Hand-over after the visit to the university synthesis labs.

They need a pressure-equalising addition funnel: it stands in the neck of a reaction flask and feeds a liquid in drop by drop while its top is closed. Expect 400 a year.

What they do with it:
- A normal charge is 60 mL. They overfill, so there must be room for 75 mL before liquid reaches any opening but the outlet.
- They count drops, so the drops must be seen leaving below the flask joint. The liquid must not touch the grease in that joint.
- Fully open, 60 mL of water should run out within 2 minutes.
- They refill during a run. The flask is then under nitrogen or vacuum, and no air may get in.

It must fit:
- Flask necks and stoppers are standard taper 24/40: 24 mm at the wide end, 40 mm long, 1:10 on diameter. Their usual joint clips must hold at both ends.
- At most 300 mm tall overall. Condensers stand in the neighbouring necks, so nothing may reach more than 70 mm from the neck's axis, whatever position the controls are in.
- At most 200 g. The flask is clamped, and a second clamp is at hand on the stand.

Handling: finger and thumb work the controls, with no more than 0.2 N m, and a setting must stay put. No loose part may drop out when the funnel is carried upside down, yet it must strip for cleaning without tools.

Environment: full vacuum to room pressure, never above. -10 to 130 °C in use, and 121 °C steam when stripped. Liquids are water, ethanol, acetone, dichloromethane and hydrochloric acid, and they may touch no metal.

The maker is a scientific glassblowing shop that works in small batches at the lathe and the burner. It has no blowing moulds for hollow ware.

## Design

**Two ways into the flask, so two valves**

Liquid leaves a stoppered funnel only if gas replaces it, so the space above the liquid needs a path to the flask. For refilling, the top is open to the room. Shutting the outlet is then not enough, because air would go down the gas path. Both paths need a valve.

The gas path could be a tube standing up inside the vessel, but its valve would then sit in the liquid space or need a stem through the top. An arm outside leaves the vessel clear for pouring and puts the second valve where fingers reach it. The arm's lower end rises at 20° from the chamber under the outlet, and its upper end falls at 20° from the vessel's shoulder. Condensate therefore drains to the flask when the arm is open.

**How fat the vessel, and which way the handles face**

Capacity, height and reach pull against each other. A 30 mm tube with 2 mm walls has 531 mm² inside and needs 141 mm for 75 mL. A 60 mm tube is short, but with the same gap to the arm it pushes the arm's handle about 71 mm from the axis. I take 40 mm tube with 2 mm walls: 1018 mm² over 78 mm of straight bore gives about 80 mL, and the rounded bottom brings it to nearly 92 mL below the arm's port. The overall length is 295.5 mm with the hose cone in the socket; the 30 mm tube would take it past 300.

Vacuum puts only 0.1 × 20 / 2 = 1 MPa of compression in the 2 mm wall. A 3 mm wall would add about 25 g to a funnel of some 195 g and break the 200 g limit.

The arm's axis stands 36.5 mm from the vessel's. That leaves 12.5 mm between tube and vessel for a hand flame and for fingers. If the arm's plug pointed radially, its tail, which ends 29.3 mm behind the bore, would run into the vessel. Both plugs therefore point to the front. With the arm's handle across, its tip is 62 mm from the neck's axis.

**Stopcocks that stay tight from -10 to 130 °C**

The liquids and the steam leave borosilicate glass 3.3 as the natural material for the frame. For the plugs I weigh PTFE, which needs no grease. From 20 to 130 °C a 13 mm PTFE plug grows about 13 × 0.00012 × 110 = 0.17 mm. On a 1:10 taper it must back out 1.7 mm or jam. The plug's 2 mm cross bore faces 3 mm ports, so only 0.5 mm of shift is free. A solid glass plug grows with its barrel, so I accept the grease.

The seat is 13 mm across at the ports and 30 mm long. The bore closes about 22° from fully open (arcsin of 1 / 6.5 plus arcsin of 1.5 / 6.5), and that range does the throttling. A quarter turn leaves 10.2 - 2.5 = 7.7 mm of sealing face between bore and port.

At the end of a run the head over the outlet plug is about 20 mm. That still passes 0.6 × 3.14 mm² × 626 mm/s = 1.2 mL/s, so 60 mL takes under a minute before losses in the tip. The gas needs no more than that bore, and one plug serves both valves.

**Holding a plug in without jamming it**

A rigid clip behind the barrel would go slack: 0.01 mm of wear on the diameter lets the plug in by 0.1 mm. A spring has to follow it. The coil is 1 mm stainless 304 wire, 13 mm outside, with three active turns: 70 000 / (8 × 12³ × 3) = 1.69 N/mm. Pressed 1.2 mm, from 9.7 to 8.5 mm, it gives 2 N against a plug weight of about 0.2 N.

The spring stands between two PTFE washers and pushes a wire clip against the flat flank of a groove in the plug's tail. The retainer turns with the plug, and PTFE rubs on the glass. If someone pulls the plug, the washers' collars meet after 2 mm. The spring is then 6.5 mm long, clear of its 5 mm solid length.

Uncompressed, the retainer ends 26.7 mm from the cross bore and the groove's ramp opens at 27.8 mm. The 0.8 mm clip can be laid on the washer and pushed in by hand, and the ramp compresses the spring.

Greased, the taper takes 2 / 0.05 × 0.1 × 6.5 = 26 N mm, plus the grease's drag. Dry glass at a friction of 0.5 would take 130 N mm.

**Drops in sight, and off the grease**

If the outlet ended above the joint, liquid could run down the cone's wall, and the ground cone would hide the drops. A narrow tube therefore hangs from a ring seal at the top of the clear chamber and ends at the cone's mouth. It is 8 mm outside with a 5 mm bore, drawn down to 5.4 and 3 mm. A 30° cut gives the drop one low point to hang from. A longer tip would be easier still to see, but it would be the first thing to hit the bench, so it stops 0.5 mm inside the cone. Gas rises around it through a gap of more than 5 mm.

**Making 400 a year at the burner**

Socket, vessel, both cones, barrels and chamber are tooled from tube on the glass lathe. That asks for even walls, round corners and matching tube sizes wherever two pieces meet. The arms are 8 × 1.5 mm tube bent hot, at radii of 12 and 20 mm. The plugs, 800 a year, are pressed hot with their handles, diamond drilled, then ground. Washers are turned from PTFE rod, springs coiled, and clips bent from stainless spring steel 301. Only tube, rod, wire, grease and the stopcock for the hose, with its strap, are bought.

The flame would spoil a ground fit, so the order is:
1. Fuse the socket to the vessel, then the outlet barrel below it.
2. Fuse the cone to the chamber around its drip tube, and this to the outlet barrel.
3. Fuse both arms to the second barrel, and this branch to the two ports.
4. Anneal the frame as one, with the hose cone beside it, and check both for strain.
5. Grind socket, both cones and both seats, and lap each plug into its own barrel.
6. Grease the plugs and push them in. Press each spring between its washers, slip it on the tail, and push in the clip. The hose cone goes into the socket last.

**Check against the brief**

- Room for 75 mL: met, nearly 92 mL.
- 24/40 at both ends: met as drawn, to be gauged after grinding. The bead on the socket and the 1 mm shoulder above each cone must be tried with the customer's joint clips.
- Drops visible and clear of the grease: the tip's position should give both; to be tested in the customer's flasks, also on a leaning neck.
- 60 mL within 2 minutes: under one by calculation, to be tested.
- Refilling without air, and full vacuum: not shown yet, and possible only with the hose cone. The second valve closes the gas path while the top is open, but under a plain stopper the air shut in above the fresh charge would reach the flask when the arm is opened. A 24/40 cone with a hose nozzle therefore closes the socket. With 1.8 mm walls it takes 6.8 cm³ of glass, 6.8 × 2.23 = 15 g, and 31 of the 300 - 264.5 = 35.5 mm of height. Its valve sits in the hose, since another glass plug weighs 17 g and only 5 are left: a bought glass stopcock with hose ends comes in the box, with a strap that ties it to the stand's rod because the second clamp steadies the vessel, and the hose must be vacuum hose. Stopcock and strap aren't in the model yet. After refilling, the cone is set loosely in the socket and nitrogen blown through it, out past the taper; then the stopcock is shut and the cone pushed home. Ten times the 55 mL above a normal charge leaves, if it mixes evenly, 55 × e⁻¹⁰ = 0.0025 mL of air. The arm above its shut plug is a dead end, 40 mm long with 0.7 mL of air, which only diffusion clears: at 20 mm²/s it falls by a factor e every 4 × 40² / (π² × 20) = 32 s. The nitrogen must therefore blow for at least five minutes, which leaves about 0.7 × e⁻⁹ = 0.0001 mL there. A longer flush cuts these traces but never to the brief's none, so the labs must say how much may enter. If the flask is under vacuum, the arm is then opened slowly and the flask's pump draws the nitrogen off. The vessel's wall is lightly loaded, at 1 MPa where I allow 7. The flush is to be tested, and valves and wall on the finished frame, with a leak test under vacuum.
- Height 300 mm: 295.5 with the hose cone, but missed with the hose on it, which bends over higher than 300 and must be led away past the condensers. The nozzle must turn sideways unless the labs allow the hose that height; the room for it is to be tried on the customer's stand. Reach 70 mm: met by the funnel, 62 at the worst handle position, but not by the hose, whose way out past the condensers the labs must allow.
- Mass 200 g: about 180 by estimate, some 195 with the hose cone, to be weighed together. The limit isn't sure to hold: 0.2 mm more wall on the vessel uses up the 5 g left, so the tube's tolerance must be worked in.
- Torque 0.2 N m: I expect 0.03 to 0.15, to be tested with cold grease. Friction also holds the setting.
- Nothing drops out, no tools: spring and clip should give both, and a joint clip holds the hose cone; the wire clip's hold and the force to pull it are to be tested.
- Temperature: 130 °C is far below the glass's strain point of some 510 °C, but uneven heat in the rigid loop isn't covered. A straight arm held at both ends, 140 °C hotter than the vessel, would see 64 000 × 0.0000033 × 140 = 30 MPa against my 7. What its bends leave of that must be worked out, and the arm made more yielding if need be. Otherwise a grease good for -20 to 150 °C sets the limit. Steam: met with the plugs out, as PTFE stands 260 °C and the glass more.
- Liquids touch no metal: met, as the spring starts 16 mm behind the bore, outside the seat. They do touch a trace of grease, which solvents wash out, so the plugs need regreasing.

The weak spot is the 10 mm stem under the outlet, with its 5 mm bore. A 5 N knock at the hose nozzle acts 221 mm above it: 1105 / 92 = 12 MPa if the arm carries nothing, and I want to stay under 7. The second clamp must therefore steady the vessel, and the load that still reaches the stem is to be worked out before release. The arm also closes a rigid glass loop, which makes the anneal critical.

I accept four more things. Flow slows as the level falls. The plugs have no stop and open every half turn. Each plug fits only its own barrel. The vessel has no scale, so the charge is measured beforehand.

design.py (build123d, millimetres) builds the pieces and their assembly, and ends with product, the parts list, where each made piece names the folder of its shop programs. Its other words: bodies: what moves as one, the first standing still; joins: how the copies of a body hold; joints: a tree, each at 0 in the pose drawn; holds_by: the pair that keeps a setting, or hand, or load; flexible: thin and springy; stops: copies that meet at the end of a range; followers: pushed along until they touch; springs: their two ends; order: each copy with the way it comes from, and how far; show: about six seconds of the product at work; stands: false if it is held, hung or bolted down; mounted: what a wall, door or bench holds; comes_out: pulls right out; bends: pressed aside as the other moves; yearly: how many are made in a year; spec: the ratings, loads, sizes and flows of such a product.

FILE: design.py
"""Pressure-equalizing addition funnel with 24/40 joints and two glass stopcocks, drawn upright as it is used."""
from math import cos, radians, sin, tan

from build123d import *


# A profile lists (r, z) along the axis; a third number rounds that corner.
# A bent path lists straight lengths and (angle, radius) bends, positive to the left.

TAPER = 1 / 20  # 1:10 on the diameter, for joints and plugs
JOINT_R, JOINT_L = 12, 40  # standard taper 24/40, cone and socket
JOINT_TIP = JOINT_R - JOINT_L * TAPER

# Heights above the cone's tip
CHAMBER_Z, RING_Z, OUTLET_Z, ARM_COCK_Z, SOCKET_Z = 43, 70, 92.5, 177, 224.5
LOWER_PORT_Z, UPPER_PORT_Z = 54.5, 219.5  # where each port's axis meets the funnel's

# Drip tip: drawn down and cut aslant at the cone's mouth, so that the drops hang in sight below the joint and fall clear of it
DRIP_Z, TIP_R, TIP_BORE_R, TIP_L, TIP_SLANT = 0.5, 2.7, 1.5, 16, 30

# Vessel
BODY_R, CHAMBER_R, RING_R = 20, 11, 8.3
SOCKET_R, BEAD_R = 13, 15.7
BODY_WALL, CHAMBER_WALL = 2, 1.8

# Side arm
ARM_X, ARM_SLOPE = 36.5, 20
TUBE_R, BORE_R = 4, 2.5  # 8 x 1.5 tube, also for the drip tube
LOWER_PORT_L, UPPER_PORT_L = 20, 25  # each arm is sealed to a lip that is blown out of the wall
LOWER_BEND_R, UPPER_BEND_R = 20, 12
LOWER_SEAL_R, UPPER_SEAL_R = 5, 2

# Stopcocks: z runs from the cross bore toward the handle
SEAT_R, BARREL_END = 6.5, 15  # the seat narrows from 14.5 to 11.5 over 30
FRONT_RIM_R, REAR_RIM_R = 11, 10
STEM_R, STEM_ROOT, STEM_WAIST, STEM_L, STEM_SEAL_R = 5, 7, 12, 18, 1
STEM_SIDES = (Plane.YZ, -Plane.YZ)
PLUG_BORE, STEM_PORT_R = 2, 1.5
HANDLE_Z, HANDLE_END, HANDLE_R, HANDLE_TIP_R, NECK_R, NECK_FILLET = 28, 18, 5.5, 3.3, 4, 1

# Retainer: a spring between two washers pushes the clip, which draws the plug into its seat with 2 N.
# Free, it ends on the tail and leaves the groove's mouth open; the clip wedges it down the groove's ramp, and lets it up again gently.
SPRING_D, SPRING_WIRE, SPRING_COILS, SPRING_FITTED, SPRING_FREE = 13, 1, 3, 8.5, 9.7
WASHER_R, WASHER_BORE_R, WASHER_T = 7, 4.5, 1
PLUG_LIFT = 2  # then the washers' collars meet, before the spring is solid
COLLAR_GRIP = 0.15  # the spring's end coils open over the washers' collars, so that the three come off as one
TAIL_R, TAIL_L, TAIL_ROOT, PLUG_END = 4.25, 3, 13.5, 12  # the taper steps down to the tail inside the barrel
GROOVE_R, GROOVE_W, FLANK_R, RAMP_L = 2.5, 1.2, 3.2, 1.5
WIRE, HOOK_R, HOOK_L, LEG_L, LOOP_L, SPLAY = 0.8, 1.3, 2, 9, 6, 10
KNEE_R, MOUTH_ANGLE, NECK_ANGLE = 2, 31, 50  # the clip's bows round the groove
OUTLET_CLIP_TURN, ARM_CLIP_TURN = 10, 20
CLIP_TRAVEL, SPRING_TRAVEL, PLUG_TRAVEL = 22, 16, 46

SPRING_START = BARREL_END + WASHER_T
SPRING_END = SPRING_START + SPRING_FITTED
CLIP_Z = -SPRING_END - WASHER_T - WIRE / 2
GROOVE_Z = CLIP_Z - WIRE / 2
COLLAR_R = SPRING_D / 2 - SPRING_WIRE + COLLAR_GRIP
WASHER_L = WASHER_T + (SPRING_FITTED - PLUG_LIFT) / 2
BOW_R = GROOVE_R + WIRE / 2
BODY_Z, RING_TOP = OUTLET_Z + STEM_L, OUTLET_Z - STEM_L


def seat(z):
    """The point of the stopcock's taper at z."""
    return SEAT_R + z * TAPER, z


SOCKET = [(SOCKET_R, 0), (13.8, 35, 1), (BEAD_R, 36, 2), (BEAD_R, JOINT_L, 2)]
SOCKET_SEAT = [(JOINT_TIP, 0), (JOINT_R, JOINT_L, 0.8)]

BODY = [(STEM_R, BODY_Z), (STEM_R, 113, 3), (BODY_R, 120, 19), (BODY_R, 217.5, 11), (SOCKET_R, 223, 1.5), (SOCKET_R, SOCKET_Z)]
BODY_ROOM = [(BORE_R, BODY_Z), (BORE_R, 114, 5), (BODY_R - BODY_WALL, 121.3, 17), (BODY_R - BODY_WALL, 216.5, 9),
             (JOINT_TIP, 222.5, 3), (JOINT_TIP, SOCKET_Z)]  # the 60 mL size: it holds 92 mL below the port

CONE_SEAT = [(JOINT_TIP, 0, 0.8), (JOINT_R, JOINT_L)]
CONE_SHOULDER = [(JOINT_R, 40.8, 0.6), (CHAMBER_R, 41.7, 1.8), (CHAMBER_R, CHAMBER_Z)]
ROOM_R = CHAMBER_R - CHAMBER_WALL
CONE_ROOM = [(JOINT_TIP - CHAMBER_WALL + 0.5, 0), (JOINT_TIP - CHAMBER_WALL, 0.5, 1), (ROOM_R, 20, 20), (ROOM_R, CHAMBER_Z)]

# The hose cone closes the socket; through its nozzle, nitrogen flushes out the air above a fresh charge
HOSE_CONE_L, HOSE_BEAD_R = 71, 4.8
HOSE_NOZZLE = [(CHAMBER_R, 49, 4), (TUBE_R, 52, 3), (TUBE_R, 57, 2), (HOSE_BEAD_R, 59, 1), (TUBE_R, 61, 2),
               (TUBE_R, 64, 2), (HOSE_BEAD_R, 66, 1), (3.6, HOSE_CONE_L, 0.6)]
HOSE_ROOM = [*CONE_ROOM[:2], (JOINT_R - CHAMBER_WALL, JOINT_L, 1), (ROOM_R, 41, 1.5), (ROOM_R, 47.8, 3),
             (BORE_R, 50.7, 2), (BORE_R, HOSE_CONE_L, 0.4)]

# The chamber's shoulder and the drip tube flow together in the bead of the ring seal
CHAMBER = [(CHAMBER_R, CHAMBER_Z), (CHAMBER_R, 64, 6), (7.5, 67.3, 2), (RING_R, RING_Z, 1.5), (STEM_R, 72.5, 2), (STEM_R, RING_TOP)]
CHAMBER_ROOM = [(ROOM_R, CHAMBER_Z), (ROOM_R, 63.2, 4), (TUBE_R, 68, 1.5)]
DRIP_TUBE = [(TIP_R, DRIP_Z), (TIP_R, TIP_L / 2, 10), (TUBE_R, TIP_L, 10)]
DRIP_BORE = [(TIP_BORE_R, DRIP_Z), (TIP_BORE_R, TIP_L / 2, 10), (BORE_R, TIP_L, 10)]
RING_BORE = [(BORE_R, 66, 2), (TUBE_R, RING_Z - 0.5, 2), (BORE_R, 72.5, 2), (BORE_R, RING_TOP)]

BARREL = [(REAR_RIM_R, -BARREL_END, 1.5), (REAR_RIM_R, -11.2, 1.5), (8.8, -10, 1.5), (9.9, 9.7, 1.5),
          (FRONT_RIM_R, 11, 1.8), (FRONT_RIM_R, BARREL_END, 2)]
BARREL_SEAT = [(*seat(-BARREL_END), 0.3), (*seat(BARREL_END), 0.5)]
STEM_BORE = [(STEM_PORT_R, 0), (STEM_PORT_R, STEM_WAIST), (BORE_R, STEM_L)]

TAIL_END, TAIL_NECK = (TAIL_R, GROOVE_Z - TAIL_L, 1), (TAIL_R, -TAIL_ROOT, 1.5)
GROOVE = [(TAIL_R, GROOVE_Z - RAMP_L), (FLANK_R, GROOVE_Z), (GROOVE_R, GROOVE_Z, 0.3), (GROOVE_R, GROOVE_Z + GROOVE_W, 0.3),
          (TAIL_R, GROOVE_Z + GROOVE_W + RAMP_L)]
PLUG_SEAT = [(*seat(-PLUG_END), 0.8), (*seat(BARREL_END + 1.5), 0.8)]
PLUG_NECK = [(5.2, 17.5, 2), (NECK_R, 21, 4), (NECK_R, HANDLE_Z)]
HANDLE = [(HANDLE_TIP_R, -HANDLE_END, 2), (HANDLE_R, -6, 40), (HANDLE_R, 6, 40), (HANDLE_TIP_R, HANDLE_END, 2)]
COLLAR = [(COLLAR_R, WASHER_T), (COLLAR_R, WASHER_T + SPRING_WIRE), (COLLAR_R - 2 * COLLAR_GRIP, 2.5), (COLLAR_R - 2 * COLLAR_GRIP, WASHER_L)]
WASHER = [(WASHER_BORE_R, 0), (WASHER_R, 0), (WASHER_R, WASHER_T), *COLLAR, (WASHER_BORE_R, WASHER_L)]


def stem(end_r):
    return [(STEM_R, STEM_ROOT), (STEM_R, STEM_WAIST), (end_r, STEM_L)]


def port(z, slope):
    """A plane on the funnel's axis that looks out along a side port."""
    return Plane((0, 0, z), x_dir=(0, 1, 0), z_dir=(cos(radians(slope)), 0, sin(radians(slope))))


def arm_path(port_l, bend_r, rise, side):
    """From a port's end, round one bend, to a stem that lies rise beyond the port's origin."""
    slope, turn = radians(ARM_SLOPE), 90 - ARM_SLOPE
    cut = bend_r * tan(radians(turn / 2))
    return [ARM_X / cos(slope) - port_l - cut, (side * turn, bend_r), rise - ARM_X * tan(slope) - cut]


LOWER_PORT, UPPER_PORT = port(LOWER_PORT_Z, ARM_SLOPE), port(UPPER_PORT_Z, -ARM_SLOPE)
LOWER_ARM = arm_path(LOWER_PORT_L, LOWER_BEND_R, ARM_COCK_Z - STEM_L - LOWER_PORT_Z, 1)
UPPER_ARM = arm_path(UPPER_PORT_L, UPPER_BEND_R, UPPER_PORT_Z - ARM_COCK_Z - STEM_L, -1)

KNEE = BOW_R + KNEE_R
LOOP_R = (KNEE * cos(radians(NECK_ANGLE)) + LOOP_L * sin(radians(SPLAY))) / cos(radians(SPLAY)) - KNEE_R
CLIP_START = (KNEE * sin(radians(MOUTH_ANGLE)) + LEG_L - HOOK_L, KNEE * cos(radians(MOUTH_ANGLE)) - KNEE_R + 2 * HOOK_R, 0)
CLIP_HALF = [HOOK_L, (-180, HOOK_R), LEG_L, (-MOUTH_ANGLE, KNEE_R), (MOUTH_ANGLE + NECK_ANGLE, BOW_R),
             (-NECK_ANGLE - SPLAY, KNEE_R), LOOP_L, (90 + SPLAY, LOOP_R)]
CLIP = CLIP_HALF + CLIP_HALF[::-1]


def solid(profile):
    """The profile, closed along the axis."""
    return [(0, profile[0][1]), *profile, (0, profile[-1][1])]


def turned(outline, plane=Plane.XY):
    """A closed outline revolved about the plane's normal."""
    with BuildPart() as part:
        with BuildSketch(Plane.YZ) as section:
            Polygon(*[point[:2] for point in outline], align=None)
            for r, z, radius in [point for point in outline if len(point) == 3]:
                fillet(section.vertices().sort_by_distance((r, z, 0))[0], radius)
        revolve(axis=Axis.Z)
    return plane.location * part.part


def bent(path, radius, bore=0, start=(0, 0, 0)):
    """Wire or tube that sets out along X and bends in the XY plane."""
    with BuildPart() as part:
        with BuildLine() as line:
            at, way = Vector(start), Vector(1, 0, 0)
            for step in path:
                edge = JernArc(at, way, step[1], step[0]) if isinstance(step, tuple) else Line(at, at + way * step)
                at, way = edge @ 1, edge % 1
        with BuildSketch(Plane(start, z_dir=(1, 0, 0))):
            Circle(radius)
            if bore:
                Circle(bore, mode=Mode.SUBTRACT)
        sweep(path=line.wire())
    return part.part


def seams(part):
    """The edges along which branches run into a wall."""
    return part.edges().filter_by(GeomType.BSPLINE)


def make_socket():
    return turned(SOCKET + SOCKET_SEAT[::-1])


def make_body():
    with BuildPart() as body:
        add(turned(solid(BODY)))
        with BuildSketch(UPPER_PORT.offset(UPPER_PORT_L)):
            Circle(TUBE_R)
        extrude(amount=-UPPER_PORT_L / 2)
        fillet(seams(body), UPPER_SEAL_R)
        add(turned(solid(BODY_ROOM)), mode=Mode.SUBTRACT)
        with BuildSketch(UPPER_PORT.offset(UPPER_PORT_L)):
            Circle(BORE_R)
        extrude(amount=-UPPER_PORT_L / 2, mode=Mode.SUBTRACT)
    return body.part


def make_cone():
    return turned(CONE_SEAT + CONE_SHOULDER + CONE_ROOM[::-1])


def make_hose_cone():
    return turned(CONE_SEAT + CONE_SHOULDER[:-1] + HOSE_NOZZLE + HOSE_ROOM[::-1])


def make_drip_tube():
    """The tube, ring-sealed into its chamber."""
    with BuildPart() as drip:
        add(turned(solid(CHAMBER)))
        with BuildSketch(LOWER_PORT.offset(LOWER_PORT_L)):
            Circle(TUBE_R)
        extrude(amount=-LOWER_PORT_L)
        fillet(seams(drip), LOWER_SEAL_R)
        with BuildSketch(LOWER_PORT.offset(LOWER_PORT_L)):
            Circle(BORE_R)
        extrude(amount=ROOM_R - BORE_R - LOWER_PORT_L, mode=Mode.SUBTRACT)
        add(turned(CHAMBER_ROOM + [(TUBE_R, CHAMBER_Z)]), mode=Mode.SUBTRACT)
        add(turned(solid(DRIP_TUBE + [(TUBE_R, CHAMBER_Z)])))
        add(turned(solid(DRIP_BORE + RING_BORE)), mode=Mode.SUBTRACT)
        split(bisect_by=Plane((-TIP_R, 0, DRIP_Z)).rotated((0, -TIP_SLANT, 0)))
    return drip.part


def barrel(stem_end_r):
    with BuildPart() as part:
        add(turned(BARREL + BARREL_SEAT[::-1]))
        add([turned(solid(stem(stem_end_r)), side) for side in STEM_SIDES])
        fillet(seams(part), STEM_SEAL_R)
        add([turned(solid(STEM_BORE), side) for side in STEM_SIDES], mode=Mode.SUBTRACT)
    return part.part


def make_outlet_barrel():
    return barrel(STEM_R)


def make_arm_barrel():
    return barrel(TUBE_R)


def make_lower_arm():
    return bent(LOWER_ARM, TUBE_R, BORE_R)


def make_upper_arm():
    return bent(UPPER_ARM, TUBE_R, BORE_R)


def plug_blank(groove, taper):
    with BuildPart() as blank:
        add(turned(solid([TAIL_END, *groove, TAIL_NECK, *taper, *PLUG_NECK])))
        add(turned(solid(HANDLE), Plane.YZ.shift_origin((0, 0, HANDLE_Z))))
        fillet(seams(blank), NECK_FILLET)
    return blank.part


def make_plug():
    with BuildPart() as plug:
        add(plug_blank(GROOVE, PLUG_SEAT))
        with BuildSketch(Plane.YZ):
            Circle(PLUG_BORE / 2)
        extrude(amount=2 * SEAT_R, both=True, mode=Mode.SUBTRACT)
    return plug.part


def make_spring():
    with BuildPart() as spring:
        with BuildSketch():
            Circle(SPRING_D / 2)
            Circle(SPRING_D / 2 - SPRING_WIRE, mode=Mode.SUBTRACT)
        extrude(amount=SPRING_FITTED)
    return spring.part


def make_washer():
    return turned(WASHER)


def make_clip():
    return bent(CLIP, WIRE / 2, start=CLIP_START)


OUTLET = Plane((0, 0, OUTLET_Z), x_dir=(0, 0, 1), z_dir=(0, -1, 0)).location
ARM_COCK = Pos(ARM_X, 0, ARM_COCK_Z - OUTLET_Z) * OUTLET

if __name__ == "__main__":
    plug, spring, washer, clip = make_plug(), make_spring(), make_washer(), make_clip()
    assembly = Compound(children=[
        Location() * make_body(),  # Body-1
        Pos(0, 0, SOCKET_Z) * make_socket(),  # Socket-1
        Pos(0, 0, SOCKET_Z) * make_hose_cone(),  # Hose cone-1
        Location() * make_cone(),  # Cone-1
        Location() * make_drip_tube(),  # Drip tube-1
        OUTLET * make_outlet_barrel(),  # Outlet barrel-1
        ARM_COCK * make_arm_barrel(),  # Arm barrel-1
        Pos(LOWER_PORT.offset(LOWER_PORT_L).origin) * Rot(90, 0, ARM_SLOPE) * make_lower_arm(),  # Lower arm-1
        Pos(UPPER_PORT.offset(UPPER_PORT_L).origin) * Rot(90, 0, -ARM_SLOPE) * make_upper_arm(),  # Upper arm-1
        OUTLET * Rot(0, 0, 90) * plug,  # Plug-1
        ARM_COCK * plug,  # Plug-2
        *[cock * Pos(0, 0, -SPRING_END) * spring for cock in (OUTLET, ARM_COCK)],  # Spring
        *[cock * Pos(0, 0, -SPRING_END - WASHER_T) * washer for cock in (OUTLET, ARM_COCK)],  # Washer
        *[cock * Pos(0, 0, -BARREL_END) * Rot(180, 0, 0) * washer for cock in (OUTLET, ARM_COCK)],  # Washer
        OUTLET * Pos(0, 0, CLIP_Z) * Rot(0, 0, OUTLET_CLIP_TURN) * clip,  # Clip-1
        ARM_COCK * Pos(0, 0, CLIP_Z) * Rot(0, 0, ARM_CLIP_TURN) * clip,  # Clip-2
    ])

GLASS = "borosilicate glass 3.3"
GROUND = {"Cone": {"finish": "frosted glass", "inside": "clear"},
          **{name: {"inside": "frosted glass"} for name in ("Socket", "Outlet barrel", "Arm barrel")}}
GLASSWARE = ["Body", "Drip tube", "Lower arm", "Upper arm", "Plug", "Hose cone", *GROUND]
COCKS = {"outlet": (1, "Outlet barrel-1", 0, OUTLET_Z, OUTLET_CLIP_TURN), "arm": (2, "Arm barrel-1", ARM_X, ARM_COCK_Z, ARM_CLIP_TURN)}
MOUTH = [0, 0, SOCKET_Z + HOSE_CONE_L - 1]


def clip_way(angle):
    """The way in which a clip is pulled off, loop first."""
    return Vector(sin(radians(angle)), 0, -cos(radians(angle)))


def cock_joints(name):
    """The plug turns all round with no stop, held by the friction of its taper; only to draw it out must clip and retainer come off."""
    n, housing, x, z, angle = COCKS[name]
    clip_off = {f"{name} clip": CLIP_TRAVEL}
    return [{"name": name, "type": "turn-slide", "on": "frame", "moves": f"{name} plug", "at": [x, 0, z], "axis": [0, -1, 0],
             "range": {"slide": [0, PLUG_TRAVEL], "turn": [-180, 180]}, "comes_out": True,
             "after": {**clip_off, f"{name} retainer": SPRING_TRAVEL}, "holds_by": [f"Plug-{n}", housing]},
            {"name": f"{name} retainer", "type": "slide", "on": f"{name} plug", "moves": f"{name} outer washer", "at": [x, SPRING_END, z],
             "axis": [0, 1, 0], "range": [0, SPRING_TRAVEL], "comes_out": True, "after": clip_off},
            {"name": f"{name} spring", "type": "slide", "on": f"{name} outer washer", "moves": f"{name} inner washer",
             "at": [x, SPRING_START, z], "axis": [0, -1, 0], "range": [-PLUG_LIFT, 0]},
            {"name": f"{name} clip", "type": "slide", "on": f"{name} plug", "moves": f"{name} clip", "at": [x, -CLIP_Z, z],
             "axis": clip_way(angle), "range": [0, CLIP_TRAVEL], "comes_out": True, "holds_by": [f"Clip-{n}", f"Plug-{n}"]}]


def quarter_turn(act, name, start, end):
    """A greased plug breaks away, then runs evenly with no click; N mm."""
    n, housing, x, z, _ = COCKS[name]
    return {"act": act, "joint": f"{name}.turn", "from": start, "to": end, "grip": f"Plug-{n}", "at": [x, -HANDLE_Z, z], "hold": housing,
            "by": [[f"Plug-{n}", housing], f"Spring-{n}", "grease"], "source": "worked",
            "curve": [[start + (end - start) * share, torque] for share, torque in ((0, 0), (0.02, 70), (0.1, 45), (1, 45))]}


def slide_act(act, curve, **how):
    """A straight push or pull; N."""
    return {"act": act, "from": curve[0][0], "to": curve[-1][0], "by": ["grease"], "curve": curve, "source": "worked", **how}


BY_BODY = {"grip": "Body-1", "at": [0, -BODY_R, (BODY_Z + SOCKET_Z) / 2]}
BY_HANDLE = {"joint": "outlet.slide", "grip": "Plug-1", "hold": "Outlet barrel-1"}
BY_WASHER = {"joint": "outlet retainer", "grip": "Washer-1", "at": [WASHER_R, SPRING_END + WASHER_T / 2, OUTLET_Z], "hold": "Outlet barrel-1"}
BY_LOOP = {"joint": "outlet clip", "grip": "Clip-1", "at": Vector(0, -CLIP_Z, OUTLET_Z) + clip_way(OUTLET_CLIP_TURN) * 2 * LOOP_L,
           "hold": "Plug-1", "by": [["Clip-1", "Plug-1"], "Spring-1"]}  # the legs spread over the groove and ride its ramp
JOINT_IN = [[0, 0], [JOINT_L - 1, 1], [JOINT_L, 15]]  # a greased taper slides freely and wedges over its last millimetre

product = {
    "name": "Pressure-equalizing addition funnel",
    "yearly": 400,
    "pieces": {
        **{name: {"folder": name.lower().replace(" ", "_"), "material": GLASS, "finish": "clear", **GROUND.get(name, {})} for name in GLASSWARE},
        "Spring": {"folder": "spring", "material": "stainless steel 304", "finish": "stainless steel"},
        "Washer": {"folder": "washer", "material": "PTFE", "finish": "white plastic"},
        "Clip": {"folder": "clip", "material": "stainless spring steel 301", "finish": "blackened steel", "flexible": True},
    },
    "bodies": {"frame": ["Body-1"], "hose cone": ["Hose cone-1"], **{f"{name} {part}": copies for name, (n, *_) in COCKS.items() for part, copies in (
        ("plug", [f"Plug-{n}"]), ("inner washer", [f"Washer-{n + 2}", f"Spring-{n}"]), ("outer washer", [f"Washer-{n}"]), ("clip", [f"Clip-{n}"]))}},
    "joins": [  # fused in the flame; the frame is then annealed as one, its four tapers are ground, and the plugs are lapped in and greased
        ["Socket-1", "Body-1", "weld"], ["Body-1", "Outlet barrel-1", "weld"], ["Outlet barrel-1", "Drip tube-1", "weld"],
        ["Drip tube-1", "Cone-1", "weld"], ["Drip tube-1", "Lower arm-1", "weld"], ["Lower arm-1", "Arm barrel-1", "weld"],
        ["Arm barrel-1", "Upper arm-1", "weld"], ["Upper arm-1", "Body-1", "weld"],
        ["Spring-1", "Washer-3", "press"], ["Spring-2", "Washer-4", "press"],  # the other end coils grip the outer washers alike
    ],
    "joints": cock_joints("outlet") + cock_joints("arm") + [
        {"name": "hose cone", "type": "slide", "on": "frame", "moves": "hose cone", "at": [0, 0, SOCKET_Z + JOINT_L], "axis": [0, 0, 1],
         "range": [0, JOINT_L], "comes_out": True, "holds_by": ["Hose cone-1", "Socket-1"]},
    ],
    "stops": [{"joint": f"{name} spring", "at": -PLUG_LIFT, "between": [f"Washer-{n + 2}", f"Washer-{n}"]} for name, (n, *_) in COCKS.items()],
    "followers": [{"joint": f"{name} spring", "between": [f"Washer-{n + 2}", housing], "toward": 1} for name, (n, housing, *_) in COCKS.items()],
    "bends": [["Clip-1", "Plug-1"], ["Clip-2", "Plug-2"]],
    "springs": [{"copy": f"Spring-{n}", "from": [f"{name} inner washer", [x, SPRING_START, z]], "to": [f"{name} outer washer", [x, SPRING_END, z]]}
                for name, (n, _, x, z, _) in COCKS.items()],
    "order": [
        {"put": ["Body-1"]},
        {"put": ["Socket-1"], "from": [0, 0, 1], "travel": 20},
        {"put": ["Outlet barrel-1"], "from": [0, 0, -1], "travel": 20},
        {"group": "drip chamber", "steps": [{"put": ["Cone-1"]}, {"put": ["Drip tube-1"], "from": [0, 0, 1], "travel": 50}]},
        {"put": ["@drip chamber"], "from": [0, 0, -1], "travel": 20},
        {"group": "side arm", "steps": [{"put": ["Arm barrel-1"]}, {"put": ["Upper arm-1"], "from": [0, 0, 1], "travel": 20},
                                        {"put": ["Lower arm-1"], "from": [0, 0, -1], "travel": 20}]},
        {"put": ["@side arm"], "from": [1, 0, 0], "travel": 30},
        {"put": ["Plug-1", "Plug-2"], "from": [0, -1, 0], "travel": PLUG_TRAVEL},
        *[step for name, (n, *_, angle) in COCKS.items() for step in (
            {"group": f"{name} retainer", "steps": [{"put": [f"Washer-{n + 2}"]}, {"put": [f"Spring-{n}"], "from": [0, 1, 0], "travel": 5},
                                                    {"put": [f"Washer-{n}"], "from": [0, 1, 0], "travel": 5}]},
            {"put": [f"@{name} retainer"], "from": [0, 1, 0], "travel": SPRING_TRAVEL},
            {"put": [f"Clip-{n}"], "from": clip_way(angle), "travel": CLIP_TRAVEL})],
        {"put": ["Hose cone-1"], "from": [0, 0, 1], "travel": JOINT_L},
    ],
    "show": [
        {"move": {"arm.turn": 90}, "seconds": 1}, {"move": {"arm.turn": 180}, "seconds": 1}, {"move": {"outlet.turn": 70}, "seconds": 1.5},
        {"move": {"outlet.turn": 90}, "seconds": 1}, {"move": {"outlet.turn": 0}, "seconds": 1.5},
    ],
    "stands": False,
    "mounted": ["Cone-1"],  # in the neck of a clamped flask; a stand's clamp also steadies the body
    "spec": {
        "mates": [["Cone-1", "NS 24/40 cone"], ["Socket-1", "NS 24/40 socket"], ["Hose cone-1", "NS 24/40 cone"]],
        "wetted": [f"{name}-1" for name in GLASSWARE] + ["Plug-2"],
        "meets": ["water", "ethanol", "acetone", "dichloromethane", "hydrochloric acid", "autoclave"],
        "range_c": [-20, 150],  # set by the grease
        "grams": 195,
        "loads": [{"joint": f"{name}.turn", "newton_metres": 0.15} for name in COCKS],
        "flows": [
            {"of": "water", "bar": 0.02, "in": MOUTH, "out": [0, 0, TIP_L / 2], "bore": PLUG_BORE,
             "open": {"outlet.turn": 90, "arm.turn": 0}, "shut": {"outlet.turn": 0, "arm.turn": 90}},
            {"of": "nitrogen", "bar": 0.02, "in": [TUBE_R + 2, 0, 1], "out": MOUTH, "bore": PLUG_BORE,
             "open": {"outlet.turn": 0, "arm.turn": 0}, "shut": {"outlet.turn": 0, "arm.turn": 90}},
        ],
        "acts": [
            slide_act("ground joint", JOINT_IN, mate="NS 24/40 socket of a flask", **BY_BODY),
            quarter_turn("shut the arm", "arm", 0, 90),
            slide_act("ground joint", [[JOINT_L, 0], [1, 1], [0, 15]], joint="hose cone", grip="Hose cone-1",
                      at=[0, -CHAMBER_R, SOCKET_Z + 45], hold="Socket-1"),
            quarter_turn("open the arm", "arm", 90, 0),
            quarter_turn("open the outlet to dose", "outlet", 0, 90),
            quarter_turn("shut the outlet", "outlet", 90, 0),
            slide_act("lift from the flask", [[0, 0], [0.2, 15], [1, 2.5], [JOINT_L, 1.8]], mate="NS 24/40 socket of a flask", **BY_BODY),
            slide_act("pull a clip", [[0, 0], [0.3, 2.5], [1.5, 3.5], [3, 1.5], [11, 0.5], [18, 0.1], [CLIP_TRAVEL, 0]], **BY_LOOP),
            slide_act("take off a retainer", [[0, 0], [0.2, 0.2], [SPRING_TRAVEL, 0.1]], **BY_WASHER),
            slide_act("draw a plug", [[0, 0], [0.2, 5], [2, 0.5], [PLUG_TRAVEL, 0.2]], at=[0, -HANDLE_Z, OUTLET_Z], **BY_HANDLE),
            slide_act("seat a plug", [[PLUG_TRAVEL, 0], [1, 0.5], [0, 5]], at=[0, -HANDLE_Z - HANDLE_R, OUTLET_Z], **BY_HANDLE),
            slide_act("fit a clip", [[CLIP_TRAVEL, 0], [17, 0], [14, 1.5], [11, 1], [3, 2.5], [0.5, 0.5], [0, 3]], **BY_LOOP),
        ],
    },
}
